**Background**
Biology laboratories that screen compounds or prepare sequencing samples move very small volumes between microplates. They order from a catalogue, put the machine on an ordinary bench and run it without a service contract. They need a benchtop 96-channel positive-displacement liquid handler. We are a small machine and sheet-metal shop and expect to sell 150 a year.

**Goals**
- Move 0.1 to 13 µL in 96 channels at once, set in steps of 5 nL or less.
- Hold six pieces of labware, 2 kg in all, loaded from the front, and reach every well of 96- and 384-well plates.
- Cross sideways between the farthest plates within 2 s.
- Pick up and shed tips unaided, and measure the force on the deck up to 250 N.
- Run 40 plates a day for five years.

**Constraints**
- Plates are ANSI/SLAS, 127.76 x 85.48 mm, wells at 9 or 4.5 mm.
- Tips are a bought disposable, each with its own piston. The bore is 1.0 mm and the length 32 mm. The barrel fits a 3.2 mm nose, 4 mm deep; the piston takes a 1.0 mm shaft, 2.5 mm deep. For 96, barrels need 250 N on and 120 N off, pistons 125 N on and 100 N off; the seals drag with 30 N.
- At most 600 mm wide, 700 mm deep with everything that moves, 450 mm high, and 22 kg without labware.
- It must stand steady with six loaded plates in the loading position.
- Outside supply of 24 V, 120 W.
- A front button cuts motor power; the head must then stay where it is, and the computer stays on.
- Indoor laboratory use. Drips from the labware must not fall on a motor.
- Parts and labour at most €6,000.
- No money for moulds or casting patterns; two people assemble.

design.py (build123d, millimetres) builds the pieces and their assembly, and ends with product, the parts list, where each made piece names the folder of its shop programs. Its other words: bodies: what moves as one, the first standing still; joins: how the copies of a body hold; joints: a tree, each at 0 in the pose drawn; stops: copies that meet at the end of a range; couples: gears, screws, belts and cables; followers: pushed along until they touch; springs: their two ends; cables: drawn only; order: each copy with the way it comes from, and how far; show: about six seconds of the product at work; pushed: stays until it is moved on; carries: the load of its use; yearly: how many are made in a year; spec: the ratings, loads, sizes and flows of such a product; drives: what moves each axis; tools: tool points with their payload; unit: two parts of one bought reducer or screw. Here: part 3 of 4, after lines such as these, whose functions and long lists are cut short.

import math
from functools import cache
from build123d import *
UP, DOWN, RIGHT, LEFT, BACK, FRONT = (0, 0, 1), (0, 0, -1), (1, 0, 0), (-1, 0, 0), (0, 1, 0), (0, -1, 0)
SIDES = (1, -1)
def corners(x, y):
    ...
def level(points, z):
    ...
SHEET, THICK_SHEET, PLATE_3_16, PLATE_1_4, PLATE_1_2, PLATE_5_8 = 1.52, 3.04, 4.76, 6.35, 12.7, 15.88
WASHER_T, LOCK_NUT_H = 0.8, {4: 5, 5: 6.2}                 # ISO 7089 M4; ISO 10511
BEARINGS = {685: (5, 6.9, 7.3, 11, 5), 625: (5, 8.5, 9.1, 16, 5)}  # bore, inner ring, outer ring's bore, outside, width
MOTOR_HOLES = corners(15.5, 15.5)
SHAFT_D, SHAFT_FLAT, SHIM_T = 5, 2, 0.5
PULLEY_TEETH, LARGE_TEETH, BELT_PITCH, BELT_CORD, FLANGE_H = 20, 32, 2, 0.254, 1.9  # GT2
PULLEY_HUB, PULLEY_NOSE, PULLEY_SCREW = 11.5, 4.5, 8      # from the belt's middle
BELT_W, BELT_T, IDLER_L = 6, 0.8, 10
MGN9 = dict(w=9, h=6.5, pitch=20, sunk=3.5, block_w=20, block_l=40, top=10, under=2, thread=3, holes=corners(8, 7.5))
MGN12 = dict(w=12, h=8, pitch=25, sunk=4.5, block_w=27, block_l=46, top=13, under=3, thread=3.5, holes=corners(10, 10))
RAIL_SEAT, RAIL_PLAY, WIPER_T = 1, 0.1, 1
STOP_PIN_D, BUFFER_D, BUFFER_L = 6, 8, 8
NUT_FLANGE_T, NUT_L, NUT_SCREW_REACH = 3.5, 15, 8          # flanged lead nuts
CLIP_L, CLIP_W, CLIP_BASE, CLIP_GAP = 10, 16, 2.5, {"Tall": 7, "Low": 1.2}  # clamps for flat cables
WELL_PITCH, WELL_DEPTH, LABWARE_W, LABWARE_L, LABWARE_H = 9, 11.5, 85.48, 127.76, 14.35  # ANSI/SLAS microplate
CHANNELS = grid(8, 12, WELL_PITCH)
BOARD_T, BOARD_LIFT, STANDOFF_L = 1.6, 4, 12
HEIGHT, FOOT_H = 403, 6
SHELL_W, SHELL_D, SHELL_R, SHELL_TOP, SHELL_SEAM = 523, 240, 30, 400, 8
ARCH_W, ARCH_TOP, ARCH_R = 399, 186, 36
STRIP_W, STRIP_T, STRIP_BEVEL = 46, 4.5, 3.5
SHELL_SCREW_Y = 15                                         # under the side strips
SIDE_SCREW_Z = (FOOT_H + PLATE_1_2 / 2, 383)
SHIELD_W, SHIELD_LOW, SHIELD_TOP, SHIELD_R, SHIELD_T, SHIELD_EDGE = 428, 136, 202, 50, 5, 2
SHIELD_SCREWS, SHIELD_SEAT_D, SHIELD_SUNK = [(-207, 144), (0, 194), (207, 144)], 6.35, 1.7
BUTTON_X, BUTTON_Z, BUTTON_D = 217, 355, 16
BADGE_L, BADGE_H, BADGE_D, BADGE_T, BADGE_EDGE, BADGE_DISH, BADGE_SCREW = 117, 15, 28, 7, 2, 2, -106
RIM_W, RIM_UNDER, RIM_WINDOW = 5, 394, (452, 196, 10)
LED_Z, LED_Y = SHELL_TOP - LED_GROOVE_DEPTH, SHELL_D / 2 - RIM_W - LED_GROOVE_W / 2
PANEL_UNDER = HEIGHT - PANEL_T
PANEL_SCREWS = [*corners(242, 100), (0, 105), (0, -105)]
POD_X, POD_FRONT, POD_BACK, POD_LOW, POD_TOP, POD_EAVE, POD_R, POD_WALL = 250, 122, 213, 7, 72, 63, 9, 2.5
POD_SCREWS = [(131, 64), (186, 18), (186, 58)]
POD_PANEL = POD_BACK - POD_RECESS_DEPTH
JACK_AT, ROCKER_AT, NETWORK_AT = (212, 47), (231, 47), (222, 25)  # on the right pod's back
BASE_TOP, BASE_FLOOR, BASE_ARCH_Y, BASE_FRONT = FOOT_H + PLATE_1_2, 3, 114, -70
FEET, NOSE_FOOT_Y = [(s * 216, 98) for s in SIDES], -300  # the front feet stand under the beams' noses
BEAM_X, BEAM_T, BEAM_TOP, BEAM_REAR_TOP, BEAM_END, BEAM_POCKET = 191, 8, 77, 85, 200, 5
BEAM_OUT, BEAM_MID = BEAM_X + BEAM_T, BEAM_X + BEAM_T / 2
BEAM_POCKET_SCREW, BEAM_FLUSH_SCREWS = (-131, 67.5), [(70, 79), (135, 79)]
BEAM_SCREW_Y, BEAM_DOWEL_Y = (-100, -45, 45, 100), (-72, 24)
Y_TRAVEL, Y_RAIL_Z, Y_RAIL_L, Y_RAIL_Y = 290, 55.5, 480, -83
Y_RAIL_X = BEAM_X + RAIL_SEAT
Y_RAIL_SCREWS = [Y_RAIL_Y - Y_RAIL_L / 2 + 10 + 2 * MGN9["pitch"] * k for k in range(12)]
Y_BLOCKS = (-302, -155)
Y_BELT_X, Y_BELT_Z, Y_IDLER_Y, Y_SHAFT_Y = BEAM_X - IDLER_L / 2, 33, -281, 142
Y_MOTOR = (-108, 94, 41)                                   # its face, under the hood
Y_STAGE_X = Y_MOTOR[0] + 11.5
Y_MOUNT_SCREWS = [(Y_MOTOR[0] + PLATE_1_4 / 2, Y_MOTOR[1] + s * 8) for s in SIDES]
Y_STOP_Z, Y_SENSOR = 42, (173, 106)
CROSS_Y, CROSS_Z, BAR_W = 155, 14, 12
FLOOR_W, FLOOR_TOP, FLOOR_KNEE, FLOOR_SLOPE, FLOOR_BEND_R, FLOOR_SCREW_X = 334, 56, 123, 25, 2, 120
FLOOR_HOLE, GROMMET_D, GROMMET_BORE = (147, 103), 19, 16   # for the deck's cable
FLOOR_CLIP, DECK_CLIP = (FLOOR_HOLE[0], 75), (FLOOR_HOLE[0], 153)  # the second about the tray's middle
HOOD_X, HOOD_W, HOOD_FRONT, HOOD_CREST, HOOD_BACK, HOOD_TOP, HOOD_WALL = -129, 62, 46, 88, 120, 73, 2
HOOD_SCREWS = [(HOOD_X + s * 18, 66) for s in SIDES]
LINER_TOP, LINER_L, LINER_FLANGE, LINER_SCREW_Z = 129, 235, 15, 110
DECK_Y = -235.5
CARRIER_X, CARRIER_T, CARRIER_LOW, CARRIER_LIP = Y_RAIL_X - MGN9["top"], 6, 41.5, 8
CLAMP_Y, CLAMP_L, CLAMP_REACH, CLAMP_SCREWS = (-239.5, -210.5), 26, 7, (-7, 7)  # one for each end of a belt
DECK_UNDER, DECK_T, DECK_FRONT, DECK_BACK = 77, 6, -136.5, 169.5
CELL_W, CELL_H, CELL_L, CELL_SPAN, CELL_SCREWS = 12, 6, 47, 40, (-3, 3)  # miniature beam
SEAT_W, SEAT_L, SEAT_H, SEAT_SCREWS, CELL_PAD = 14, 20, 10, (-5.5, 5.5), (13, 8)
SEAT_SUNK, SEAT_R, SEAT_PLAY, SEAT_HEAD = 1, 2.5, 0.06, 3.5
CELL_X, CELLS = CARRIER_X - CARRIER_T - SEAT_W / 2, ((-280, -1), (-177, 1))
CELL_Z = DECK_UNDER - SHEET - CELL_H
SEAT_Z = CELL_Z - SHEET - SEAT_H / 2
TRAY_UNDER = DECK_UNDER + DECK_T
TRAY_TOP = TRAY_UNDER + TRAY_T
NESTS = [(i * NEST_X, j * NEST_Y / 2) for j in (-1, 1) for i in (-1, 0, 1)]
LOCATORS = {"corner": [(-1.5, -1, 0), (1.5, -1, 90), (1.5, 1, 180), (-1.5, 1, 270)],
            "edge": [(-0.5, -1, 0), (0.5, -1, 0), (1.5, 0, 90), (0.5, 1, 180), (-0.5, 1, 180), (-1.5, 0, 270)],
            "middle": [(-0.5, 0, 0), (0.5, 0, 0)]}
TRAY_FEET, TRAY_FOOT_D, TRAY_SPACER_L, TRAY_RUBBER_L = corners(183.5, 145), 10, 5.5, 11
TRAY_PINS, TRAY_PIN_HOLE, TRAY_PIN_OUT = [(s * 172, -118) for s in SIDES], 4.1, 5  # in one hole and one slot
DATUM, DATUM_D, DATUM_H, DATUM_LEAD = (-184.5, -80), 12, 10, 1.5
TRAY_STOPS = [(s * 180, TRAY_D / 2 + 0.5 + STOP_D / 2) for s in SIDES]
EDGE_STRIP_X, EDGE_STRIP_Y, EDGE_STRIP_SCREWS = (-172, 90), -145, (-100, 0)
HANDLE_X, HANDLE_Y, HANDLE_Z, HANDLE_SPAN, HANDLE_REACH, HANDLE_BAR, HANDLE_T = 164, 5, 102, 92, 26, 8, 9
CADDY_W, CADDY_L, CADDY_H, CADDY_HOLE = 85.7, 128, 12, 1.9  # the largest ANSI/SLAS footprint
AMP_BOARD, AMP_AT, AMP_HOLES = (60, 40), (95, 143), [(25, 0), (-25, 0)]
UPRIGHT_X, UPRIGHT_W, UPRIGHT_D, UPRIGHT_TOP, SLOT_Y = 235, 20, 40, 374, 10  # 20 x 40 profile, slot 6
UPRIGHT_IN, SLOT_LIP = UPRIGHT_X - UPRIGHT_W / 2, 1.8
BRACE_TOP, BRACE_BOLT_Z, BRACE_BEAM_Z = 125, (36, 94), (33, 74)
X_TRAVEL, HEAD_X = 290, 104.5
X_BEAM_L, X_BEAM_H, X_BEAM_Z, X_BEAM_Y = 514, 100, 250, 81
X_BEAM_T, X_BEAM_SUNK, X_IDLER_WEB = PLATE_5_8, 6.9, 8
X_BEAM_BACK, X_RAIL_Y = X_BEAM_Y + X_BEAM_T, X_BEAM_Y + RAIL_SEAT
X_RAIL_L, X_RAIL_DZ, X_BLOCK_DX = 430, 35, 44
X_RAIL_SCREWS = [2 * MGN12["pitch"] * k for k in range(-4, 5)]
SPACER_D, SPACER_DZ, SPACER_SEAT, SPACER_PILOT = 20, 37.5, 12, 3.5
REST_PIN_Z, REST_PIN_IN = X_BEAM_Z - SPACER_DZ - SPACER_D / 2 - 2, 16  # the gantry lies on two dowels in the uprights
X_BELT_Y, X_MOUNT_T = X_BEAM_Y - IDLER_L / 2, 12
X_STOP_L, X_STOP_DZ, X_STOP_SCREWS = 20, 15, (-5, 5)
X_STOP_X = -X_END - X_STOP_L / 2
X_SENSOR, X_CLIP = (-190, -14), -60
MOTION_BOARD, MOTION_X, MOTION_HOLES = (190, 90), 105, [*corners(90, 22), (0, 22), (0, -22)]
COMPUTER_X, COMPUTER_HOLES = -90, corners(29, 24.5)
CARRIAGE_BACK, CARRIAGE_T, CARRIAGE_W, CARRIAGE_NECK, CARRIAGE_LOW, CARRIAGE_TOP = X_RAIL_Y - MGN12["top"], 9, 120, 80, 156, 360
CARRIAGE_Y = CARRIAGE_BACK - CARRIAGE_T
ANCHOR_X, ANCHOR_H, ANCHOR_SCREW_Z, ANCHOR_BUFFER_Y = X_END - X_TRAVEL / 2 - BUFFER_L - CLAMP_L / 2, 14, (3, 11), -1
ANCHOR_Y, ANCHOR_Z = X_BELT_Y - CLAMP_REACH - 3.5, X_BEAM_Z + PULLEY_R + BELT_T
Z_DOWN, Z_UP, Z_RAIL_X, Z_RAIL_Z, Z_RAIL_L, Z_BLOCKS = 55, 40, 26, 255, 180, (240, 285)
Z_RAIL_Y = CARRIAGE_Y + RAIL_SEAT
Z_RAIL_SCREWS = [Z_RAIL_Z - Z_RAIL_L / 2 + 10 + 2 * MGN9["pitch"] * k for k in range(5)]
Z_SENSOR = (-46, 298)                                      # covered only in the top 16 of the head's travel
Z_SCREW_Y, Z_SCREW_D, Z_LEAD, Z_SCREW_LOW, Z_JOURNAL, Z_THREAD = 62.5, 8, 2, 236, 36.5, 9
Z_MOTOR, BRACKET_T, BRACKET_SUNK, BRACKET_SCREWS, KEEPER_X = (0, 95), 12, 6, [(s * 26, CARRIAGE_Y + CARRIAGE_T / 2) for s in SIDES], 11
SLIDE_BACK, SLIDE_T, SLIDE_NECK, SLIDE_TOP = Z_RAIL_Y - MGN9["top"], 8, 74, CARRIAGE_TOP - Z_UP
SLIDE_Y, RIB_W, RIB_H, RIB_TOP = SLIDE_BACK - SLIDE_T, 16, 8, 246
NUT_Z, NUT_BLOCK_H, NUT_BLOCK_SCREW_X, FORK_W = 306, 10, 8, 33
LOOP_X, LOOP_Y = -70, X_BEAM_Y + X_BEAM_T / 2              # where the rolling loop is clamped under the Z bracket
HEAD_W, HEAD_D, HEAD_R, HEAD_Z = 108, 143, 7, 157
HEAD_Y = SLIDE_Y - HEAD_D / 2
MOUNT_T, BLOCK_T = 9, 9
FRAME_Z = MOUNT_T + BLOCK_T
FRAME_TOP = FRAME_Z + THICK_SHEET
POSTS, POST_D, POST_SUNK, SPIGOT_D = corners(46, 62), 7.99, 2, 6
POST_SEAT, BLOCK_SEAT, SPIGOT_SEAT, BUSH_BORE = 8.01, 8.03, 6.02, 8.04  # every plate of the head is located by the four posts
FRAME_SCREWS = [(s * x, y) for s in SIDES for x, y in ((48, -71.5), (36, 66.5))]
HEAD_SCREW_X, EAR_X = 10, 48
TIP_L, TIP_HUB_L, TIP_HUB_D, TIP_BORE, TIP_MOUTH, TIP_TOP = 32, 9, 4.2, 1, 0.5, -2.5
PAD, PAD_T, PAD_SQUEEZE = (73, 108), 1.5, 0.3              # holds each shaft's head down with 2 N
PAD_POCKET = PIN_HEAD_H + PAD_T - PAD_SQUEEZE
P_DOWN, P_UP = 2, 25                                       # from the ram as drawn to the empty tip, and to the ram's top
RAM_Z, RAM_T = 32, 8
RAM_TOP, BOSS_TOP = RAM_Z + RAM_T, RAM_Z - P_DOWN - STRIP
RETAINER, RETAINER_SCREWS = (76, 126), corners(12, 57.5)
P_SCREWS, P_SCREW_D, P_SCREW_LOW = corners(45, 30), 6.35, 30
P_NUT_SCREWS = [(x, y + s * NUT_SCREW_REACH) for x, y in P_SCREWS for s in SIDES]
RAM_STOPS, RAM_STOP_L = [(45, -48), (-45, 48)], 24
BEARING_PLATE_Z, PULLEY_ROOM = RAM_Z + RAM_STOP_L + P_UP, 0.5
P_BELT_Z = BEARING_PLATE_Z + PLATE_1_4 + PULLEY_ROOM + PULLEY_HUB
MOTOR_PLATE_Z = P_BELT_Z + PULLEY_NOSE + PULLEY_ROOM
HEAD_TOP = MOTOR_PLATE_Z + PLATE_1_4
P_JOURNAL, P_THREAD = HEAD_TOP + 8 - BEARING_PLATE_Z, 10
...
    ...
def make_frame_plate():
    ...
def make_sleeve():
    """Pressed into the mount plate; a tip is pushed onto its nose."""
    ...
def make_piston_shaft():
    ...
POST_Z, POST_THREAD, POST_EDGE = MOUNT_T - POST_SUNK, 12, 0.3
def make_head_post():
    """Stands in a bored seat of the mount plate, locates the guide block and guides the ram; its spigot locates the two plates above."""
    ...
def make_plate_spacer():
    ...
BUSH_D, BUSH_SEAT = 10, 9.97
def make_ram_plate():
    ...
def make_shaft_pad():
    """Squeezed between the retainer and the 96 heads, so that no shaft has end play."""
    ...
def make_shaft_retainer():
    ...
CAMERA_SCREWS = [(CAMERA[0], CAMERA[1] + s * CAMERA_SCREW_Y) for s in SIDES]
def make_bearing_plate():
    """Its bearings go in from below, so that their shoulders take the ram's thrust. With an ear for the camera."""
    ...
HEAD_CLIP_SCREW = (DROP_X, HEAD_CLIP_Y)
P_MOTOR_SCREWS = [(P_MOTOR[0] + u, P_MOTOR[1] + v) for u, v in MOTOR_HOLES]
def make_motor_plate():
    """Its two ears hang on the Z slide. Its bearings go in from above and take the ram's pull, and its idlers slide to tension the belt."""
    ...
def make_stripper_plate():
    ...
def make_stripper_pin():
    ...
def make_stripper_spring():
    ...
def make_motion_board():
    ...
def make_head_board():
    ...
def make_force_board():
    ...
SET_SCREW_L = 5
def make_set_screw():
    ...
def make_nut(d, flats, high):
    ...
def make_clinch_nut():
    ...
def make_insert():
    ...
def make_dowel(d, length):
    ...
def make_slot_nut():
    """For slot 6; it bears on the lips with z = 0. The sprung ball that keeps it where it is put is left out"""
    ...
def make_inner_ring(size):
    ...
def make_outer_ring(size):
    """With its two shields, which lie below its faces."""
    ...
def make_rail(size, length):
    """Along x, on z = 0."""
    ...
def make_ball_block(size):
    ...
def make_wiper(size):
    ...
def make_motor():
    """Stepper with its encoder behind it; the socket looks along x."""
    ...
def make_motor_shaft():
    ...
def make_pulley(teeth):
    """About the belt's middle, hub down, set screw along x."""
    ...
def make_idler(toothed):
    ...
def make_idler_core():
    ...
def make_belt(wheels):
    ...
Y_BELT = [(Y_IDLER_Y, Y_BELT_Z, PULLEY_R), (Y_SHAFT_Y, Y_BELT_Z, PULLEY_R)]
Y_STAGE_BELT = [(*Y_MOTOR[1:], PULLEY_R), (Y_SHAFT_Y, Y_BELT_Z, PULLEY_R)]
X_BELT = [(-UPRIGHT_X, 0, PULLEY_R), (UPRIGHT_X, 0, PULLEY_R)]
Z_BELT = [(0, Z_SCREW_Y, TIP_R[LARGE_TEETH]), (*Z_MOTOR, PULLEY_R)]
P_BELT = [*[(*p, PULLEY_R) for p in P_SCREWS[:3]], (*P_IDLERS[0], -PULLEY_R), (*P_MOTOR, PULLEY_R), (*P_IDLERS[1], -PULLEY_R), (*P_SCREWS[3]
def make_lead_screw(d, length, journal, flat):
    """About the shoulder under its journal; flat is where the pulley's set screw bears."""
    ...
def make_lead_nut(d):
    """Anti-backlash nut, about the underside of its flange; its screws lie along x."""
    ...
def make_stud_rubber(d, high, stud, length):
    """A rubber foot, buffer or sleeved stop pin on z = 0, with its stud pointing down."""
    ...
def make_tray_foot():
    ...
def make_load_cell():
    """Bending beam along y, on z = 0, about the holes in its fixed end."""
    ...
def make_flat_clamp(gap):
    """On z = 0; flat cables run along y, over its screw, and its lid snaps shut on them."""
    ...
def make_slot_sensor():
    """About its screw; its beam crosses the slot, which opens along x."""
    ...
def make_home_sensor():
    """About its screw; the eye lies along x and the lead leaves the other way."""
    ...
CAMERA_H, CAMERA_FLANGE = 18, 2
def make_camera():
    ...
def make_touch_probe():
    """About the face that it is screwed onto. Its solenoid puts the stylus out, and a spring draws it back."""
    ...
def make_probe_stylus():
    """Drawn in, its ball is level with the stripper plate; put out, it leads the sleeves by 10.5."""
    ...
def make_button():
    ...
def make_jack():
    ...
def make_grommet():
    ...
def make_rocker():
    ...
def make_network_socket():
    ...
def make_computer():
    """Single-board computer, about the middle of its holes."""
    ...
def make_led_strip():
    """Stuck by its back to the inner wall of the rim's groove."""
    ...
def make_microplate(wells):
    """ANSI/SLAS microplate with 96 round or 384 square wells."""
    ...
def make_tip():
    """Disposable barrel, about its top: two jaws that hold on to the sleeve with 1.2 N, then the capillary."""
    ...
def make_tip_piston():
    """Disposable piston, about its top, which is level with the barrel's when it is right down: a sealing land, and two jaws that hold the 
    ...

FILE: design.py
def make_set_of_96(one):
    return Compound([Pos(*channel) * one.solid() for channel in CHANNELS])


# ---------------------------------------------------------------- where each copy lies, in the order of assembly
# Set screws, and all screws on the deck, the carriage and the head, go in with medium thread locker
PLACES, BODIES, JOINS, STEPS = {}, {"frame": []}, [], [[]]


def copies(piece, places, body="frame"):
    known = PLACES.setdefault(piece, [])
    names = [f"{piece}-{len(known) + k + 1}" for k in range(len(places))]
    known += places
    BODIES.setdefault(body, []).extend(names)
    return names


def step(names, way=UP, travel=60, **how):
    STEPS[-1].append({"put": names, **(how if "in_place" in how or "path" in how else {"from": list(way), "travel": travel, **how})})
    return names


def put(piece, places, body="frame", way=UP, travel=60, **how):
    return step(copies(piece, places if isinstance(places, list) else [places], body), way, travel, **how)


def screws(kind, d, length, points, way, body="frame", then=None):
    """Screws that come along way; then is the rest of their way out, where that isn't straight."""
    how = {"path": [[v * (length + 14) for v in way], then]} if then else {}
    return put(f"{kind} screw M{d}x{length}", [at(p, way) for p in points], body, way, length + 2, **how)


def begin_group():
    STEPS.append([])


def end_group(name, way=UP, travel=60, **how):
    steps = STEPS.pop()
    STEPS[-1].append({"group": name, "steps": steps})
    step(["@" + name], way, travel, **how)


def join(names, other, how):
    JOINS.extend([name, other if isinstance(other, str) else other[k], how] for k, name in enumerate(names))


def along(point, way, distance):
    return tuple(Vector(point) + Vector(way) * distance)


def opposite(way):
    return tuple(-v for v in way)


def guide(name, size, rail, blocks, way, run, body, moving):
    """A profile rail with its ball blocks and their wipers."""
    kind = "Small" if size is MGN9 else "Large"
    wipers = [along(p, run, s * (size["block_l"] - WIPER_T) / 2) for p in blocks for s in SIDES]
    return (copies(f"{name} rail", [at(rail, way, run)], body), copies(f"{kind} block", [at(p, way, run) for p in blocks], moving),
            copies(f"{kind} wiper", [at(p, way, run) for p in wipers], moving))


def mount_guide(parts, screw_length, points, way, run, body, run_off):
    rail, blocks, wipers = parts
    step(rail, way, 20)
    screws("Cap", 3, screw_length, points, way, body)
    step(blocks + wipers, run, run_off)


def bearing(size, point, way, body, turning, seat=None):
    """Both rings, entering along -way until they stand on point."""
    rings = copies(f"Bearing {size} outer ring", [at(point, way)], body) + copies(f"Bearing {size} inner ring", [at(point, way)], turning)
    step(rings, way, 14)
    if seat:
        join(rings[:1], seat, "press")
    return rings


def motor(point, way, socket_way, flat_way, body, turning, come=None):
    names = copies("Motor", [at(point, way, socket_way)], body) + copies("Motor shaft", [at(point, way, flat_way)], turning)
    return step(names, come or opposite(way), 40)


def set_screw(point, way, screw_way, body, travel=7):
    put("Set screw M3x5", at(along(along(point, way, -PULLEY_SCREW), screw_way, SHAFT_FLAT + SET_SCREW_L), screw_way), body, screw_way, travel)


def pulley(point, way, screw_way, body, travel=30, come=None, piece="Pulley"):
    """Its toothed end looks along way."""
    name = put(piece, at(point, way, screw_way), body, come or way, travel)
    set_screw(point, way, screw_way, body)
    return name[0]


def idler(kind, point, way, body, turning, come=None, travel=25):
    names = copies(f"{kind} idler core", [at(point, way)], body) + copies(f"{kind} idler", [at(point, way)], turning)
    return step(names, come or way, travel)[1]


def fixed_idler(point, way, turning):
    wheel = idler("Toothed", point, way, "frame", turning)
    screws("Cap", 4, 16, [along(point, way, IDLER_L / 2)], way)
    return wheel


def sliding_idler(kind, point, way, web, body, turning, come=None, travel=25, **nut_way):
    """Stands out along way from a slotted web; its screw is loosened from the web's far side."""
    wheel, seat = idler(kind, point, way, body, turning, come, travel), along(point, way, -IDLER_L / 2 - web)
    put("Washer M4", at(seat, opposite(way)), body, opposite(way), 15)
    screws("Cap", 4, 25, [along(seat, way, -WASHER_T)], opposite(way), body)
    put("Lock nut M4", at(along(point, way, IDLER_L / 2), way), body, way, 12, **nut_way)
    return wheel


def home_sensor(point, way, eye_way, body, screw_length=10):
    put("Home sensor", at(point, way, eye_way), body, way, 15)
    screws("Cap", 3, screw_length, [along(point, way, SENSOR_H)], way, body)


def flat_clamp(kind, point, way, across, body, screw_length=8):
    put(f"{kind} cable clamp", at(point, way, across), body, way, 15)
    screws("Sunk", 3, screw_length, [along(point, way, CLIP_BASE)], way, body)


def board(piece, centre, way, x_way, mounting, body, size=3, length=12):
    place = at(along(centre, way, BOARD_LIFT), way, x_way)
    feet = [tuple((place * Pos(x, y, -BOARD_LIFT)).position) for x, y in mounting]
    put("Board spacer", [at(p, way) for p in feet], body, way, 10)
    put(piece, place, body, way, 20)
    screws("Cap", size, length, [along(p, way, BOARD_LIFT + BOARD_T) for p in feet], way, body)
    return place


def deck(points, z):
    return [(x, DECK_Y + y, z) for x, y in points]


def head(points, z):
    return [(HEAD_X + x, HEAD_Y + y, HEAD_Z + z) for x, y in points]


def standing(points, way=UP):
    return [at(p, way) for p in points]


# base plate and uprights
put("Base plate", Pos(0, 0, FOOT_H))
put("Foot", standing(level(FEET, FOOT_H), DOWN), way=DOWN, travel=15)
BASE_DOWELS = put("Dowel 3x12", [Pos(s * BEAM_MID, y, BASE_TOP - 7) for s in SIDES for y in BEAM_DOWEL_Y], travel=15)
join(BASE_DOWELS, "Base plate-1", "press")
put("Sensor spacer", Pos(*Y_SENSOR, BASE_TOP), travel=15)
home_sensor((*Y_SENSOR, BASE_TOP + STANDOFF_L), UP, RIGHT, "frame", 25)
for s in SIDES:
    inward, turn = (-s, 0, 0), Rot(0, 0, 90 - 90 * s)
    begin_group()
    upright = put("Upright", Pos(s * UPRIGHT_X, 0, BASE_TOP))
    join(put("Dowel 4x24", at((s * UPRIGHT_X, UPRIGHT_D / 2 - REST_PIN_IN, REST_PIN_Z), BACK), way=BACK, travel=20), upright, "press")
    for z in BRACE_BOLT_Z:
        put("Slot nut", [at((s * (UPRIGHT_IN + SLOT_LIP), e * SLOT_Y, z), inward, BACK) for e in SIDES], travel=UPRIGHT_TOP)
    put("Brace", Pos(s * BEAM_OUT, 0, 0) * turn, way=inward, travel=20)
    screws("Cap", 5, 10, [(s * (UPRIGHT_IN - 5), e * SLOT_Y, z) for e in SIDES for z in BRACE_BOLT_Z], inward)
    for e in (-1, 1):
        put("Slot nut", at((s * UPRIGHT_X, UPRIGHT_D / 2 - SLOT_LIP, X_BEAM_Z + e * SPACER_DZ), BACK, RIGHT), travel=200)
    put("Upright cap", Pos(s * UPRIGHT_X, 0, UPRIGHT_TOP) * turn, travel=20)
    screws("Cap", 5, 20, [(s * UPRIGHT_X, e * SLOT_Y, UPRIGHT_TOP + 7) for e in SIDES], UP)
    end_group("right upright" if s > 0 else "left upright")
screws("Cap", 5, 20, level(corners(UPRIGHT_X, SLOT_Y), FOOT_H + 5.7), DOWN)

# side beams with the Y rails, the cross shaft and the Y motor
Y_PULLEYS, Y_IDLERS, Y_GUIDES = {}, {}, {}

def side_beam(s, side):
    inward = (-s, 0, 0)
    beam = put(f"{side} beam", Pos(s * BEAM_X, 0, 0))[0]
    put("Foot", at((s * BEAM_MID, NOSE_FOOT_Y, FOOT_H), DOWN), way=DOWN, travel=15)
    Y_GUIDES[s] = guide("Y", MGN9, (s * Y_RAIL_X, Y_RAIL_Y, Y_RAIL_Z), [(s * Y_RAIL_X, y, Y_RAIL_Z) for y in Y_BLOCKS], inward, BACK, "frame", "deck")
    mount_guide(Y_GUIDES[s], 8, [(s * (Y_RAIL_X - MGN9["h"] + MGN9["sunk"]), y, Y_RAIL_Z) for y in Y_RAIL_SCREWS], inward, FRONT, "frame", 220)
    bearing(685, (s * (BEAM_X + BEARINGS[685][4]), Y_SHAFT_Y, Y_BELT_Z), inward, "frame", "Y shaft", beam)
    Y_IDLERS[s] = fixed_idler((s * Y_BELT_X, Y_IDLER_Y, Y_BELT_Z), inward, f"{side.lower()} Y idler")
    put("Stop pin", [at((s * BEAM_X, y, Y_STOP_Z), inward) for y in Y_STOPS], way=inward, travel=10)
    put(f"{side} carrier", Pos(s * CARRIER_X, 0, 0), "deck", inward, 20)
    screws("Cap", 3, 6, [(s * (CARRIER_X - CARRIER_T + 2.5), y + u, Y_RAIL_Z + v) for y in Y_BLOCKS for u, v in MGN9["holes"]], inward, "deck")
    screws("Cap", 3, 4, [(s * (BEAM_OUT - BEAM_POCKET), *BEAM_POCKET_SCREW)], (s, 0, 0))
    screws("Sunk", 3, 8, [(s * BEAM_X, y, z) for y, z in BEAM_FLUSH_SCREWS], inward)


begin_group()
side_beam(1, "Right")
put("Cross member", Pos(0, CROSS_Y, CROSS_Z), way=LEFT, travel=20)
begin_group()
put("Y motor mount", Pos(*Y_MOTOR))
bearing(685, (Y_MOTOR[0] + PLATE_1_4 - BEARINGS[685][4], Y_SHAFT_Y, Y_BELT_Z), RIGHT, "frame", "Y shaft", "Y motor mount-1")
Y_MOTOR_PARTS = motor(Y_MOTOR, RIGHT, FRONT, UP, "frame", "Y rotor")
screws("Cap", 3, 8, [(Y_MOTOR[0] + PLATE_1_4 - MOTOR_SUNK, Y_MOTOR[1] + u, Y_MOTOR[2] + v) for u, v in MOTOR_HOLES], RIGHT)
put("Cross shaft", at((0, Y_SHAFT_Y, Y_BELT_Z), RIGHT, UP), "Y shaft", RIGHT, 110)
Y_MOTOR_PULLEY = pulley((Y_STAGE_X, *Y_MOTOR[1:]), LEFT, UP, "Y rotor", come=RIGHT)
Y_STAGE_PULLEY = pulley((Y_STAGE_X, Y_SHAFT_Y, Y_BELT_Z), LEFT, UP, "Y shaft", 310, RIGHT)
put("Y stage belt", Plane.YZ.offset(Y_STAGE_X).location, in_place="wound")
for s in SIDES:
    Y_PULLEYS[s] = pulley((s * Y_BELT_X, Y_SHAFT_Y, Y_BELT_Z), (s, 0, 0), UP, "Y shaft")
    put("Shim", at((s * (Y_BELT_X + PULLEY_NOSE), Y_SHAFT_Y, Y_BELT_Z), (s, 0, 0)), "Y shaft", (s, 0, 0), 15)
end_group("Y drive", LEFT, 20)
begin_group()
side_beam(-1, "Left")
end_group("left beam", LEFT, 20)
for s in SIDES:
    screws("Cap", 4, 12, [(s * (BEAM_OUT - 4.2), CROSS_Y, CROSS_Z)], (s, 0, 0))
end_group("beams", UP, 420)
screws("Cap", 4, 16, [(s * BEAM_MID, y, FOOT_H + 4.7) for s in SIDES for y in BEAM_SCREW_Y], DOWN)
screws("Cap", 3, 16, level(Y_MOUNT_SCREWS, FOOT_H + 3.7), DOWN)
for s in SIDES:
    screws("Cap", 4, 12, [(s * (BEAM_X + 4.2), 0, z) for z in BRACE_BEAM_Z], (-s, 0, 0), then=[0, 0, 400])
    put("Liner", Pos(s * ARCH_W / 2, 0, 0) * Rot(0, 0, 90 - 90 * s), path=[[-20 * s, 0, 0], [0, 0, 330]])
    screws("Button", 4, 8, [(s * ARCH_W / 2, e * SLOT_Y, LINER_SCREW_Z) for e in SIDES], (-s, 0, 0), then=[0, 0, 300])
begin_group()
put("Floor cover", Pos(0, 0, 0))
put("Grommet", Pos(*FLOOR_HOLE, FLOOR_TOP - SHEET), travel=10)
flat_clamp("Low", (*FLOOR_CLIP, FLOOR_TOP), UP, RIGHT, "frame")
put("Nut M3", at((*FLOOR_CLIP, FLOOR_TOP - SHEET), DOWN), way=DOWN, travel=10)
begin_group()
put("Motor hood", Pos(HOOD_X, 0, 0))
join(put("Insert M3", standing(level(HOOD_SCREWS, FLOOR_TOP), DOWN), way=DOWN, travel=10), "Motor hood-1", "press")  # melted in
end_group("hood")
screws("Button", 3, 5, level(HOOD_SCREWS, FLOOR_TOP - SHEET), DOWN)
end_group("floor", UP, 400)
screws("Button", 3, 6, [(s * FLOOR_SCREW_X, BASE_FRONT - SHEET, SIDE_SCREW_Z[0]) for s in SIDES], FRONT)
screws("Button", 3, 6, [(s * FLOOR_SCREW_X, FLOOR_BACK, CROSS_Z) for s in SIDES], BACK)

# deck
Y_CLAMPS = {}
for s in SIDES:
    inward = (-s, 0, 0)
    put("Y belt", Plane.YZ.offset(s * Y_BELT_X).location, in_place="threaded")
    Y_CLAMPS[s] = put("Belt clamp", [at((s * Y_BELT_X, y, CLAMP_Z), UP, (0, -s, 0)) for y in CLAMP_Y], "deck", path=[[0, 0, -3], [-30 * s, 0, 0]])[0]
    screws("Cap", 3, 10, [(s * (Y_BELT_X - CLAMP_REACH), y + u, CLAMP_Z - CLAMP_T) for y in CLAMP_Y for u in CLAMP_SCREWS], DOWN, "deck")
    put("Cell seat", [at((s * CELL_X, y, SEAT_Z), UP, (s, 0, 0)) for y, _ in CELLS], "deck", inward, 20)
    screws("Cap", 3, 16, [(s * (CELL_X - SEAT_W / 2 + SEAT_HEAD), y + u, SEAT_Z) for y, _ in CELLS for u in SEAT_SCREWS], inward, "deck")
    put("Cell pad", [Pos(s * CELL_X, y, CELL_Z - SHEET) for y, _ in CELLS], "deck", UP, 20)
    put("Load cell", [at((s * CELL_X, y, CELL_Z), UP, (way, 0, 0)) for y, way in CELLS], "deck", UP, 20)
    screws("Cap", 3, 12, [(s * CELL_X + u, y, CELL_Z + CELL_H) for y, _ in CELLS for u in CELL_SCREWS], UP, "deck")
put("Cell pad", standing(deck(LIVE_ENDS, DECK_UNDER - SHEET)), "deck", UP, 20)
begin_group()
put("Deck plate", Pos(0, DECK_Y, DECK_UNDER), "deck")
join(put("Locating pin", standing(deck(TRAY_PINS, DECK_UNDER)), "deck", UP, 15), "Deck plate-1", "press")
put("Datum post", standing(deck([DATUM], TRAY_UNDER)), "deck", UP, 15)
screws("Cap", 3, 16, deck([DATUM], TRAY_UNDER + DATUM_H), UP, "deck")
put("Tray stop", [Pos(*p) for p in deck(TRAY_STOPS, TRAY_UNDER)], "deck", UP, 15)
screws("Sunk", 3, 12, deck(TRAY_STOPS, DECK_UNDER), DOWN, "deck")
FORCE_BOARD = board("Force board", deck([AMP_AT], DECK_UNDER)[0], DOWN, RIGHT, AMP_HOLES, "deck", length=10)
flat_clamp("Low", deck([DECK_CLIP], DECK_UNDER)[0], DOWN, RIGHT, "deck")
end_group("deck plate", path=[[0, 0, 25], [0, -80, 0]])
screws("Cap", 3, 10, deck(DECK_SCREWS, TRAY_UNDER - DECK_SUNK), UP, "deck")

# X beam with the carriage and the Z stage
begin_group()
put("X beam", Pos(0, X_BEAM_Y, X_BEAM_Z))
X_GUIDES = {}
for s in SIDES:
    z = X_BEAM_Z + s * X_RAIL_DZ
    X_GUIDES[s] = guide("X", MGN12, (0, X_RAIL_Y, z), [(HEAD_X + e * X_BLOCK_DX, X_RAIL_Y, z) for e in SIDES], FRONT, RIGHT, "frame", "carriage")
    step(X_GUIDES[s][0], FRONT, 20)
    screws("Cap", 3, 10, [(x, X_RAIL_Y - MGN12["h"] + MGN12["sunk"], z) for x in X_RAIL_SCREWS], FRONT)
put("X stop", Pos(X_STOP_X, X_BEAM_Y - BAR_W / 2, X_BEAM_Z + X_STOP_DZ), way=FRONT, travel=15)
screws("Cap", 3, 16, [(X_STOP_X + x, X_BEAM_Y - BAR_W, X_BEAM_Z + X_STOP_DZ) for x in X_STOP_SCREWS], FRONT)
home_sensor((X_SENSOR[0], X_BEAM_Y, X_BEAM_Z + X_SENSOR[1]), FRONT, LEFT, "frame")
X_IDLER = sliding_idler("Toothed", (-UPRIGHT_X, X_BELT_Y, X_BEAM_Z), FRONT, X_IDLER_WEB, "frame", "X idler")
X_BEAM_TOP = X_BEAM_Z + X_BEAM_H / 2
flat_clamp("Tall", (X_CLIP, LOOP_Y, X_BEAM_TOP), UP, BACK, "frame")
X_MOTOR = (UPRIGHT_X, X_BEAM_Y - X_MOUNT_T, X_BEAM_Z)
put("X motor mount", Pos(*X_MOTOR), way=FRONT, travel=20)
begin_group()
X_MOTOR_PARTS = motor(X_MOTOR, BACK, LEFT, UP, "frame", "X rotor")
X_PULLEY = pulley((UPRIGHT_X, X_BELT_Y, X_BEAM_Z), FRONT, UP, "X rotor", come=BACK)
end_group("X motor", FRONT, 40)
screws("Cap", 3, 25, [(UPRIGHT_X + u, X_BEAM_BACK - X_BEAM_SUNK, X_BEAM_Z + v) for u, v in MOTOR_HOLES], BACK)
MOTION = board("Motion board", (MOTION_X, X_BEAM_BACK, X_BEAM_Z), BACK, LEFT, MOTION_HOLES, "frame")
COMPUTER = board("Computer", (COMPUTER_X, X_BEAM_BACK, X_BEAM_Z), BACK, RIGHT, COMPUTER_HOLES, "frame", size=2.5)
# The belt's ends are clamped to their anchors in the open, before the carriage covers them.
put("X belt", facing_front(X_BELT_Y).location * Pos(0, X_BEAM_Z, 0), in_place="threaded")
X_CLAMPS, X_BUFFERS = {}, {}
for s, side in zip(SIDES, ("right", "left")):
    x, outward = HEAD_X + s * ANCHOR_X, (s, 0, 0)
    begin_group()
    put("Belt anchor", Pos(x, X_BELT_Y, ANCHOR_Z), "carriage")
    X_BUFFERS[s] = put("Buffer", at((x + s * CLAMP_L / 2, X_BELT_Y + ANCHOR_BUFFER_Y, ANCHOR_Z + ANCHOR_H / 2), outward), "carriage", outward, 10)[0]
    end_group(f"{side} belt anchor", FRONT, 20)
    X_CLAMPS[s] = put("Belt clamp", Pos(x, X_BELT_Y, ANCHOR_Z), "carriage", path=[[0, 0, -3], [0, -30, 0]])[0]
    screws("Cap", 3, 10, [(x + u, X_BELT_Y - CLAMP_REACH, ANCHOR_Z - CLAMP_T) for u in CLAMP_SCREWS], DOWN, "carriage")
for _, blocks, wipers in X_GUIDES.values():
    step(blocks + wipers, RIGHT, 230)
put("Carriage", Pos(HEAD_X, CARRIAGE_Y, 0), "carriage", FRONT, 30)
screws("Cap", 3, 8, [(HEAD_X + x, CARRIAGE_Y + 4, z) for x, z in X_BLOCK_SCREWS], FRONT, "carriage")
screws("Sunk", 3, 12, [(HEAD_X + s * ANCHOR_X, CARRIAGE_Y, ANCHOR_Z + z) for s in SIDES for z in ANCHOR_SCREW_Z], FRONT, "carriage")
home_sensor((HEAD_X + Z_SENSOR[0], CARRIAGE_Y, Z_SENSOR[1]), FRONT, DOWN, "carriage")
join(put("Gantry spacer", [at((x, UPRIGHT_D / 2, X_BEAM_Z + z), BACK, RIGHT) for x, z in corners(UPRIGHT_X, SPACER_DZ)], way=FRONT, travel=20), "X beam-1", "press")
Z_GUIDES = {}
for s in SIDES:
    x = HEAD_X + s * Z_RAIL_X
    Z_GUIDES[s] = guide("Z", MGN9, (x, Z_RAIL_Y, Z_RAIL_Z), [(x, Z_RAIL_Y, z) for z in Z_BLOCKS], FRONT, UP, "carriage", "head")
    mount_guide(Z_GUIDES[s], 8, [(x, Z_RAIL_Y - MGN9["h"] + MGN9["sunk"], z) for z in Z_RAIL_SCREWS], FRONT, UP, "carriage", 150)
Z_AXIS = (HEAD_X, Z_SCREW_Y)
begin_group()
put("Z slide", Pos(HEAD_X, SLIDE_Y, 0), "head")
begin_group()
put("Nut block", Pos(*Z_AXIS, NUT_Z), "head")
step(copies("Z lead screw", [at((*Z_AXIS, CARRIAGE_TOP), UP, FRONT)], "Z screw") + copies("Z nut", [Pos(*Z_AXIS, NUT_Z)], "head"), UP, 90)
screws("Cap", 3, 10, [(HEAD_X + s * NUT_SCREW_REACH, Z_SCREW_Y, NUT_Z + NUT_FLANGE_T) for s in SIDES], UP, "head")
end_group("Z screw", BACK, 20)
screws("Cap", 3, 10, [(HEAD_X + s * NUT_BLOCK_SCREW_X, SLIDE_Y + 3, NUT_Z - NUT_BLOCK_H / 2) for s in SIDES], FRONT, "head")
end_group("Z slide", FRONT, 40)
screws("Cap", 3, 6, [(HEAD_X + x, SLIDE_Y + 4.5, z) for x, z in Z_BLOCK_SCREWS], FRONT, "head")
BRACKET_TOP = CARRIAGE_TOP + BRACKET_T
Z_BELT_Z, Z_MOTOR_AT = BRACKET_TOP + SHIM_T + PULLEY_NOSE, (HEAD_X + Z_MOTOR[0], Z_MOTOR[1], CARRIAGE_TOP + BRACKET_SUNK)
begin_group()
put("Z bracket", Pos(HEAD_X, 0, CARRIAGE_TOP), "carriage")
for k in (2, 1):
    bearing(625, (*Z_AXIS, CARRIAGE_TOP + k * BEARINGS[625][4]), DOWN, "carriage", "Z screw", "Z bracket-1")
put("Bearing keeper", Pos(*Z_AXIS, CARRIAGE_TOP), "carriage", DOWN, 15)
screws("Button", 3, 8, [(HEAD_X + s * KEEPER_X, Z_SCREW_Y, CARRIAGE_TOP - THICK_SHEET) for s in SIDES], DOWN, "carriage")
for (x, y), across in zip(BRACKET_CLIPS, (BACK, RIGHT)):
    flat_clamp("Tall", (HEAD_X + x, y, CARRIAGE_TOP), DOWN, across, "carriage")
Z_MOTOR_PARTS = motor(Z_MOTOR_AT, UP, LEFT, BACK, "carriage", "Z rotor")
screws("Cap", 3, 8, [(Z_MOTOR_AT[0] + u, Z_MOTOR_AT[1] + v, BRACKET_TOP - MOTOR_SUNK) for u, v in MOTOR_HOLES], UP, "carriage")
Z_MOTOR_PULLEY = pulley((*Z_MOTOR_AT[:2], Z_BELT_Z), DOWN, BACK, "Z rotor", come=UP)
end_group("Z bracket", UP, 90)
screws("Cap", 4, 16, [(HEAD_X + x, y, BRACKET_TOP - 4.2) for x, y in BRACKET_SCREWS], UP, "carriage")
put("Bearing spacer", Pos(*Z_AXIS, BRACKET_TOP - BEARING_SPACER_L), "Z screw", UP, 30)
put("Shim", Pos(*Z_AXIS, BRACKET_TOP), "Z screw", UP, 30)
Z_PULLEY = pulley((*Z_AXIS, Z_BELT_Z), DOWN, FRONT, "Z screw", come=UP, piece="Large pulley")
put("Lock nut M5", Pos(*Z_AXIS, Z_BELT_Z + PULLEY_HUB), "Z screw", UP, 10)
put("Z belt", Pos(HEAD_X, 0, Z_BELT_Z), "carriage", in_place="wound")

# head
MIDDLE = [(0, 0)]
on_head = lambda z: Pos(*head(MIDDLE, z)[0])
begin_group()
put("Mount plate", on_head(0), "head")
SLEEVES = put("Sleeve", standing(head(CHANNELS, 0)), "head", UP, 20)
join(SLEEVES, "Mount plate-1", "press")
put("Head post", standing(head(POSTS, POST_Z)), "head", UP, 20)
screws("Cap", 4, 12, head(POSTS, 4.2), DOWN, "head")
put("Guide block", on_head(MOUNT_T), "head", UP, 110)
put("Frame plate", on_head(FRAME_Z), "head", UP, 100)
screws("Button", 3, 20, head(FRAME_SCREWS, FRAME_TOP), UP, "head")
SPRINGS = put("Stripper spring", standing(head(STRIPPER_PINS, MOUNT_T)), "head", UP, 30)
PUSH_PINS = put("Stripper pin", standing(head(STRIPPER_PINS, 0)), "stripper", UP, 45)
put("Stripper plate", on_head(0), "stripper", DOWN, 15)
screws("Button", 2.5, 6, head(STRIPPER_PINS, -STRIPPER_T), DOWN, "stripper")
begin_group()
put("Ram plate", on_head(RAM_Z), "ram")
join(put("Guide bush", standing(head(POSTS, RAM_Z)), "ram", UP, 15), "Ram plate-1", "press")
RAM_PINS = put("Dowel 4x24", standing(head(RAM_STOPS, RAM_Z)), "ram", UP, 15)
join(RAM_PINS + put("Dowel 4x40", standing(head([P_FLAG], RAM_Z)), "ram", UP, 15), "Ram plate-1", "press")
SHAFTS = put("Piston shaft", standing(head(CHANNELS, RAM_TOP - PAD_POCKET)), "ram", UP, 55)
put("Shaft pad", on_head(RAM_TOP - PAD_T), "ram", UP, 15)
put("Shaft retainer", on_head(RAM_TOP), "ram", UP, 15)
screws("Sunk", 3, 12, head(RETAINER_SCREWS, RAM_TOP + PLATE_3_16), UP, "ram")
P_SIDE = [(math.copysign(1, x), 0, 0) for x, _ in P_SCREWS]
for k, p in enumerate(P_SCREWS):
    step(copies("P lead screw", [at(head([p], BEARING_PLATE_Z)[0], UP, P_SIDE[k])], f"P screw {k + 1}") + copies("P nut", [at(head([p], RAM_TOP + NUT_FLANGE_T)[0], DOWN, BACK)], "ram"), UP, 30)
screws("Cap", 3, 10, head(P_NUT_SCREWS, RAM_TOP + NUT_FLANGE_T), UP, "ram")
end_group("ram", UP, 120)
begin_group()
put("Bearing plate", on_head(BEARING_PLATE_Z), "head")
for k, p in enumerate(head(P_SCREWS, BEARING_PLATE_Z + BEARINGS[685][4])):
    bearing(685, p, DOWN, "head", f"P screw {k + 1}", "Bearing plate-1")
put("Board spacer", standing(head([P_SENSOR], BEARING_PLATE_Z), DOWN), "head", DOWN, 10)
put("Slot sensor", at(head([P_SENSOR], BEARING_PLATE_Z - BOARD_LIFT)[0], DOWN, FRONT), "head", DOWN, 15)
screws("Cap", 3, 16, head([P_SENSOR], BEARING_PLATE_Z - BOARD_LIFT - SENSOR_H), DOWN, "head")
put("Camera", Pos(*head([CAMERA], BEARING_PLATE_Z + PLATE_1_4)[0]), "head", UP, 20)
screws("Cap", 3, 8, head(CAMERA_SCREWS, BEARING_PLATE_Z + PLATE_1_4 + CAMERA_FLANGE), UP, "head")
end_group("bearing plate", UP, 45)
P_PULLEYS = [pulley(head([p], P_BELT_Z)[0], UP, P_SIDE[k], f"P screw {k + 1}", 35) for k, p in enumerate(P_SCREWS)]
put("Plate spacer", standing(head(POSTS, BEARING_PLATE_Z + PLATE_1_4)), "head", UP, 30)
# The belt is laid round its five pulleys while the head is open; the idlers go in last, from the front, and take up its slack.
put("P belt", on_head(P_BELT_Z), "head", in_place="wound")
P_DRIVE = head([P_MOTOR], P_BELT_Z)[0]
P_MOTOR_PULLEY = put("Pulley", at(P_DRIVE, UP, FRONT), "P rotor", path=[[0, 40, 0], [0, 0, 40]])[0]
begin_group()
put("Motor plate", on_head(MOTOR_PLATE_Z), "head")
for k, p in enumerate(head(P_SCREWS, HEAD_TOP - BEARINGS[685][4])):
    bearing(685, p, UP, "head", f"P screw {k + 1}", "Motor plate-1")
P_MOTOR_PARTS = motor(head([P_MOTOR], HEAD_TOP)[0], DOWN, LEFT, FRONT, "head", "P rotor")
screws("Button", 3, 8, head(P_MOTOR_SCREWS, MOTOR_PLATE_Z + MOTOR_SUNK), DOWN, "head")
put("Sensor spacer", standing(head([HEAD_CLIP_SCREW], HEAD_TOP)), "head", UP, 15)
flat_clamp("Tall", head([HEAD_CLIP_SCREW], HEAD_TOP + STANDOFF_L)[0], UP, RIGHT, "head", 20)
HEAD_PCB = board("Head board", head([HEAD_BOARD_AT], HEAD_TOP)[0], UP, RIGHT, HEAD_BOARD_HOLES, "head", length=10)
end_group("motor plate", UP, 40)
put("Washer M4", standing(head(POSTS, HEAD_TOP)), "head", UP, 10)
screws("Cap", 4, 12, head(POSTS, HEAD_TOP + WASHER_T), UP, "head")
set_screw(P_DRIVE, UP, FRONT, "P rotor", 40)
for k, p in enumerate(head(P_SCREWS, HEAD_TOP)):
    put("Lock nut M5", Pos(*p), f"P screw {k + 1}", UP, 12)
P_IDLER_WHEELS = [sliding_idler("Plain", head([p], P_BELT_Z)[0], DOWN, PLATE_1_4, "head", f"P idler {k + 1}", (math.copysign(0.26, p[0]), -0.97, 0), 80, path=[[0, 0, -30], [0, -90, 0]])
                  for k, p in enumerate(P_IDLERS)]
PROBE_PARTS = step(copies("Touch probe", standing(head([PROBE], HEAD_TOP)), "head") + copies("Probe stylus", standing(head([PROBE], HEAD_TOP)), "stylus"), UP, 120)
end_group("head", FRONT, 30)
screws("Cap", 4, 16, [(HEAD_X + s * EAR_X, SLIDE_Y + SLIDE_T / 2, HEAD_Z + HEAD_TOP) for s in SIDES], UP, "head", [0, 0, 120])
screws("Sunk", 3, 16, [(HEAD_X + s * HEAD_SCREW_X, SLIDE_BACK, HEAD_Z + MOUNT_T / 2) for s in SIDES], BACK, "head")
end_group("gantry", BACK, 240)
screws("Cap", 5, 75, [(x, X_BEAM_BACK - X_BEAM_SUNK, X_BEAM_Z + z) for x, z in corners(UPRIGHT_X, SPACER_DZ)], BACK)

# covers
SKIN = -SHELL_D / 2
begin_group()
put("Front shell", Pos(0, 0, 0))
join(put("Clinch nut M3", standing([(x, SKIN + SHEET, z) for x, z in SHIELD_SCREWS], BACK), way=BACK, travel=10), "Front shell-1", "press")
put("Shield", Pos(0, SKIN, 0), way=FRONT, travel=15)
screws("Button", 3, 8, [(x, SKIN - SHIELD_T + SHIELD_SUNK, z) for x, z in SHIELD_SCREWS], FRONT)
put("Badge", Pos(BUTTON_X, SKIN, BUTTON_Z), way=FRONT, travel=15)
screws("Button", 2.5, 5, [(BUTTON_X + BADGE_SCREW, SKIN + SHEET, BUTTON_Z)], BACK)
put("Button", at((BUTTON_X, SKIN - BADGE_T + BADGE_DISH, BUTTON_Z), FRONT), way=FRONT, travel=35)
put("Button nut", at((BUTTON_X, SKIN + SHEET, BUTTON_Z), BACK, UP), way=BACK, travel=25)
end_group("front shell", FRONT, 300)
put("Rear shell", Rot(0, 0, 180), travel=HEIGHT)
for s in SIDES:
    outward = (s, 0, 0)
    screws("Button", 3, 8, [(s * SHELL_W / 2, e * SHELL_SCREW_Y, z) for e in SIDES for z in SIDE_SCREW_Z], outward)
    put("Side strip", Pos(s * SHELL_W / 2, 0, 0) * Rot(0, 0, 90 - 90 * s), way=outward, travel=15)
    screws("Sunk", 3, 12, [(s * (SHELL_W / 2 + STRIP_T), 0, z) for z in SIDE_SCREW_Z], outward)
for s, side in zip(SIDES, ("Right", "Left")):
    inward = (-s, 0, 0)
    begin_group()
    pod = put(f"{side} pod", Pos(0, 0, 0))[0]
    join(put("Insert M3", standing([(s * BEAM_OUT, y, z) for y, z in POD_SCREWS], inward), way=inward, travel=10), pod, "press")  # melted in
    if s > 0:
        on_pod = lambda p, depth=0: at((p[0], POD_PANEL - depth, p[1]), BACK, RIGHT)
        put("Supply socket", on_pod(JACK_AT), way=BACK, travel=20)
        put("Socket nut", on_pod(JACK_AT, POD_WALL + 2), path=[[0, -40, 0], [-30, 0, 0]])
        join(put("Rocker switch", on_pod(ROCKER_AT), way=BACK, travel=25) + put("Network socket", on_pod(NETWORK_AT), way=BACK, travel=40), pod, "snap")
    end_group(f"{side.lower()} pod", (s, 0, 0), 70)
    screws("Cap", 3, 8, [(s * (BEAM_X + 4), y, z) for y, z in POD_SCREWS], inward, then=[0, 0, 60])
begin_group()
put("Light rim", Pos(0, 0, RIM_UNDER))
join(put("LED strip", Pos(0, 0, LED_Z), travel=15), "Light rim-1", "glue")
put("Top panel", Pos(0, 0, PANEL_UNDER), travel=15)
screws("Sunk", 3, 12, level(PANEL_SCREWS, HEIGHT), UP)
put("Nut M3", standing(level(PANEL_SCREWS, RIM_UNDER), DOWN), way=DOWN, travel=10)
end_group("top", UP, 30)
screws("Sunk", 4, 20, [(s * UPRIGHT_X, 0, HEIGHT) for s in SIDES], UP)

# tray, labware and tips
on_tray = Pos(0, DECK_Y, TRAY_TOP)
begin_group()
put("Tray", Pos(0, DECK_Y, TRAY_UNDER), "deck")
for kind in LOCATORS:
    put(f"{kind.capitalize()} locator", [on_tray * place for place in locator_places(kind)], "deck", UP, 15)
screws("Sunk", 3, 10, deck(LOCATOR_SCREWS, TRAY_UNDER), DOWN, "deck")
for s, side in zip(SIDES, ("right", "left")):
    pivot = Pos(s * HANDLE_X, DECK_Y + HANDLE_Y, HANDLE_Z) * Rot(0, 0, 90 - 90 * s)
    begin_group()
    put("Handle", pivot, f"{side} handle")
    for e, name in ((-1, "Handle post A"), (1, "Handle post B")):
        post = put(name, pivot * Pos(0, e * HANDLE_SPAN / 2, 0), "deck", (0, e * s, 0), 10)[0]
        join(put("Dowel 3x8", pivot * at((0, e * (HANDLE_SPAN - HANDLE_BAR) / 2, 0), (0, e, 0)), "deck", (0, e * s, 0), 12), post, "press")
    end_group(f"{side} handle", UP, 20)
screws("Sunk", 3, 12, deck(HANDLE_POST_SCREWS, TRAY_UNDER), DOWN, "deck")
screws("Sunk", 4, 20, deck(TRAY_FEET, TRAY_TOP), UP, "deck")
put("Foot spacer", standing(deck(TRAY_FEET, TRAY_UNDER - TRAY_SPACER_L)), "deck", DOWN, 20)
put("Tray foot", standing(deck(TRAY_FEET, TRAY_UNDER - TRAY_SPACER_L)), "deck", DOWN, 15)
put("Edge strip", Pos(0, DECK_Y + EDGE_STRIP_Y, TRAY_UNDER), "deck", DOWN, 15)
screws("Sunk", 3, 10, deck([(x, EDGE_STRIP_Y) for x in EDGE_STRIP_SCREWS], TRAY_UNDER - EDGE_STRIP_T), DOWN, "deck")
end_group("tray", path=[[0, 0, 32], [0, -320, 0]])
join(["Tray-1"], "Deck plate-1", "rests")
for piece, nest in zip(("Microplate 384", "Microplate 96", "Microplate 96", "Black microplate 96", "Tip caddy", "Microplate 384"), NESTS):
    join(put(piece, on_tray * Pos(*nest), "deck", UP, 20), "Tray-1", "rests")
RACKED = [(NESTS[4][0] + x - WELL_PITCH / 4, NESTS[4][1] + y - WELL_PITCH / 4) for x, y in CHANNELS]
RACKED_PLACES = standing(deck(RACKED, TRAY_TOP + CADDY_H + TIP_HUB_L))
SPARE_TIPS = put("Tip", RACKED_PLACES, "deck", UP, 23.5)
join(SPARE_TIPS, "Tip caddy-1", "rests")
join(put("Tip piston", RACKED_PLACES, "deck", UP, 33), SPARE_TIPS, "rests")
# The head takes each barrel from the caddy with its piston already in it
put("Fitted pistons", on_head(TIP_TOP + P_DOWN), "pistons", DOWN, 8)
put("Fitted tips", on_head(TIP_TOP), "tips", DOWN, 31)

def placed(piece, shape):
    return [place * shape for place in PLACES[piece]]


if __name__ == "__main__":
    assembly = Compound(children=[
        *placed("Front shell", make_front_shell()),  # Front shell
        *placed("Rear shell", make_rear_shell()),  # Rear shell
        *placed("Side strip", make_side_strip()),  # Side strip
        *placed("Top panel", make_top_panel()),  # Top panel
        *placed("Light rim", make_light_rim()),  # Light rim
        *placed("Shield", make_shield()),  # Shield
        *placed("Badge", make_badge()),  # Badge
        *placed("Right pod", make_right_pod()),  # Right pod
        *placed("Left pod", make_left_pod()),  # Left pod
        *placed("Floor cover", make_floor_cover()),  # Floor cover
        *placed("Motor hood", make_motor_hood()),  # Motor hood
        *placed("Liner", make_liner()),  # Liner
        *placed("Base plate", make_base_plate()),  # Base plate
        *placed("Right beam", make_right_beam()),  # Right beam
        *placed("Left beam", make_left_beam()),  # Left beam
        *placed("Cross member", make_cross_member()),  # Cross member
        *placed("Cross shaft", make_cross_shaft()),  # Cross shaft
        *placed("Y motor mount", make_y_motor_mount()),  # Y motor mount
        *placed("Right carrier", make_right_carrier()),  # Right carrier
        *placed("Left carrier", make_left_carrier()),  # Left carrier
        *placed("Belt clamp", make_belt_clamp()),  # Belt clamp
        *placed("Cell seat", make_cell_seat()),  # Cell seat
        *placed("Cell pad", make_cell_pad()),  # Cell pad
        *placed("Deck plate", make_deck_plate()),  # Deck plate
        *placed("Tray", make_tray()),  # Tray
        *placed("Corner locator", make_locator("corner")),  # Corner locator
        *placed("Edge locator", make_locator("edge")),  # Edge locator
        *placed("Middle locator", make_locator("middle")),  # Middle locator
        *placed("Edge strip", make_edge_strip()),  # Edge strip
        *placed("Handle", make_handle()),  # Handle
        *placed("Handle post A", make_handle_post(1)),  # Handle post A
        *placed("Handle post B", make_handle_post(-1)),  # Handle post B
        *placed("Tray stop", make_tray_stop()),  # Tray stop
        *placed("Datum post", make_datum_post()),  # Datum post
        *placed("Locating pin", make_locating_pin()),  # Locating pin
        *placed("Foot spacer", make_foot_spacer()),  # Foot spacer
        *placed("Tip caddy", make_tip_caddy()),  # Tip caddy
        *placed("Upright", make_upright()),  # Upright
        *placed("Brace", make_brace()),  # Brace
        *placed("Upright cap", make_upright_cap()),  # Upright cap
        *placed("Gantry spacer", make_gantry_spacer()),  # Gantry spacer
        *placed("X beam", make_x_beam()),  # X beam
        *placed("X motor mount", make_x_motor_mount()),  # X motor mount
        *placed("X stop", make_x_stop()),  # X stop
        *placed("Carriage", make_carriage()),  # Carriage
        *placed("Belt anchor", make_belt_anchor()),  # Belt anchor
        *placed("Z bracket", make_z_bracket()),  # Z bracket
        *placed("Bearing keeper", make_bearing_keeper()),  # Bearing keeper
        *placed("Bearing spacer", make_bearing_spacer()),  # Bearing spacer
        *placed("Z slide", make_z_slide()),  # Z slide
        *placed("Nut block", make_nut_block()),  # Nut block
        *placed("Mount plate", make_mount_plate()),  # Mount plate
        *placed("Guide block", make_guide_block()),  # Guide block
        *placed("Frame plate", make_frame_plate()),  # Frame plate
        *placed("Sleeve", make_sleeve()),  # Sleeve
        *placed("Piston shaft", make_piston_shaft()),  # Piston shaft
        *placed("Head post", make_head_post()),  # Head post
        *placed("Plate spacer", make_plate_spacer()),  # Plate spacer
        *placed("Ram plate", make_ram_plate()),  # Ram plate
        *placed("Shaft pad", make_shaft_pad()),  # Shaft pad
        *placed("Shaft retainer", make_shaft_retainer()),  # Shaft retainer
        *placed("Bearing plate", make_bearing_plate()),  # Bearing plate
        *placed("Motor plate", make_motor_plate()),  # Motor plate
        *placed("Stripper plate", make_stripper_plate()),  # Stripper plate
        *placed("Stripper pin", make_stripper_pin()),  # Stripper pin
        *placed("Stripper spring", make_stripper_spring()),  # Stripper spring
        *placed("Motion board", make_motion_board()),  # Motion board
        *placed("Head board", make_head_board()),  # Head board
        *placed("Force board", make_force_board()),  # Force board
        *placed("Foot", make_stud_rubber(20, FOOT_H, 4, 8)),  # Foot
        *placed("Stop pin", make_stud_rubber(STOP_PIN_D, 6, 3, 5)),  # Stop pin
        *placed("Buffer", make_stud_rubber(BUFFER_D, BUFFER_L, 3, 6)),  # Buffer
        *placed("Tray foot", make_tray_foot()),  # Tray foot
        *placed("Dowel 3x8", make_dowel(3, 8)),  # Dowel 3x8
        *placed("Dowel 3x12", make_dowel(3, 12)),  # Dowel 3x12
        *placed("Dowel 4x24", make_dowel(4, RAM_STOP_L)),  # Dowel 4x24
        *placed("Dowel 4x40", make_dowel(4, 40)),  # Dowel 4x40
        *placed("Set screw M3x5", make_set_screw()),  # Set screw M3x5
        *placed("Nut M3", make_nut(3, 5.5, 2.4)),  # Nut M3
        *placed("Lock nut M4", make_nut(4, 7, LOCK_NUT_H[4])),  # Lock nut M4
        *placed("Lock nut M5", make_nut(5, 8, LOCK_NUT_H[5])),  # Lock nut M5
        *placed("Washer M4", tube(4.3, 9, WASHER_T)),  # Washer M4
        *placed("Shim", tube(5.1, 7, SHIM_T)),  # Shim
        *placed("Sensor spacer", tube(3.2, 6, STANDOFF_L)),  # Sensor spacer
        *placed("Tall cable clamp", make_flat_clamp(CLIP_GAP["Tall"])),  # Tall cable clamp
        *placed("Low cable clamp", make_flat_clamp(CLIP_GAP["Low"])),  # Low cable clamp
        *placed("Button nut", make_nut(BUTTON_D, 19, 3)),  # Button nut
        *placed("Socket nut", make_nut(8, 11, 2)),  # Socket nut
        *placed("Clinch nut M3", make_clinch_nut()),  # Clinch nut M3
        *placed("Insert M3", make_insert()),  # Insert M3
        *placed("Slot nut", make_slot_nut()),  # Slot nut
        *placed("Board spacer", tube(3.2, 6, BOARD_LIFT)),  # Board spacer
        *placed("Guide bush", tube(BUSH_BORE, BUSH_D, RAM_T, 0.3)),  # Guide bush
        *placed("Grommet", make_grommet()),  # Grommet
        *placed("Bearing 685 outer ring", make_outer_ring(685)),  # Bearing 685 outer ring
        *placed("Bearing 685 inner ring", make_inner_ring(685)),  # Bearing 685 inner ring
        *placed("Bearing 625 outer ring", make_outer_ring(625)),  # Bearing 625 outer ring
        *placed("Bearing 625 inner ring", make_inner_ring(625)),  # Bearing 625 inner ring
        *placed("Y rail", make_rail(MGN9, Y_RAIL_L)),  # Y rail
        *placed("Z rail", make_rail(MGN9, Z_RAIL_L)),  # Z rail
        *placed("X rail", make_rail(MGN12, X_RAIL_L)),  # X rail
        *placed("Small block", make_ball_block(MGN9)),  # Small block
        *placed("Small wiper", make_wiper(MGN9)),  # Small wiper
        *placed("Large block", make_ball_block(MGN12)),  # Large block
        *placed("Large wiper", make_wiper(MGN12)),  # Large wiper
        *placed("Motor", make_motor()),  # Motor
        *placed("Motor shaft", make_motor_shaft()),  # Motor shaft
        *placed("Pulley", make_pulley(PULLEY_TEETH)),  # Pulley
        *placed("Large pulley", make_pulley(LARGE_TEETH)),  # Large pulley
        *placed("Toothed idler", make_idler(True)),  # Toothed idler
        *placed("Toothed idler core", make_idler_core()),  # Toothed idler core
        *placed("Plain idler", make_idler(False)),  # Plain idler
        *placed("Plain idler core", make_idler_core()),  # Plain idler core
        *placed("Y belt", make_belt(Y_BELT)),  # Y belt
        *placed("Y stage belt", make_belt(Y_STAGE_BELT)),  # Y stage belt
        *placed("X belt", make_belt(X_BELT)),  # X belt
        *placed("Z belt", make_belt(Z_BELT)),  # Z belt
        *placed("P belt", make_belt(P_BELT)),  # P belt
        *placed("Z lead screw", make_lead_screw(Z_SCREW_D, CARRIAGE_TOP - Z_SCREW_LOW, Z_JOURNAL, Z_BELT_Z + PULLEY_SCREW - CARRIAGE_TOP)),  # Z lead screw
        *placed("Z nut", make_lead_nut(Z_SCREW_D)),  # Z nut
        *placed("P lead screw", make_lead_screw(P_SCREW_D, BEARING_PLATE_Z - P_SCREW_LOW, P_JOURNAL, P_BELT_Z - PULLEY_SCREW - BEARING_PLATE_Z)),  # P lead screw
        *placed("P nut", make_lead_nut(P_SCREW_D)),  # P nut
        *placed("Load cell", make_load_cell()),  # Load cell
        *placed("Home sensor", make_home_sensor()),  # Home sensor
        *placed("Slot sensor", make_slot_sensor()),  # Slot sensor
        *placed("Camera", make_camera()),  # Camera
        *placed("Touch probe", make_touch_probe()),  # Touch probe
        *placed("Probe stylus", make_probe_stylus()),  # Probe stylus
        *placed("Button", make_button()),  # Button
        *placed("Supply socket", make_jack()),  # Supply socket
        *placed("Rocker switch", make_rocker()),  # Rocker switch
        *placed("Network socket", make_network_socket()),  # Network socket
        *placed("Computer", make_computer()),  # Computer
        *placed("LED strip", make_led_strip()),  # LED strip
        *placed("Microplate 96", make_microplate(96)),  # Microplate 96
        *placed("Black microplate 96", make_microplate(96)),  # Black microplate 96
        *placed("Microplate 384", make_microplate(384)),  # Microplate 384
        *placed("Tip", make_tip()),  # Tip
        *placed("Tip piston", make_tip_piston()),  # Tip piston
        *placed("Fitted tips", make_set_of_96(make_tip())),  # Fitted tips
        *placed("Fitted pistons", make_set_of_96(make_tip_piston())),  # Fitted pistons
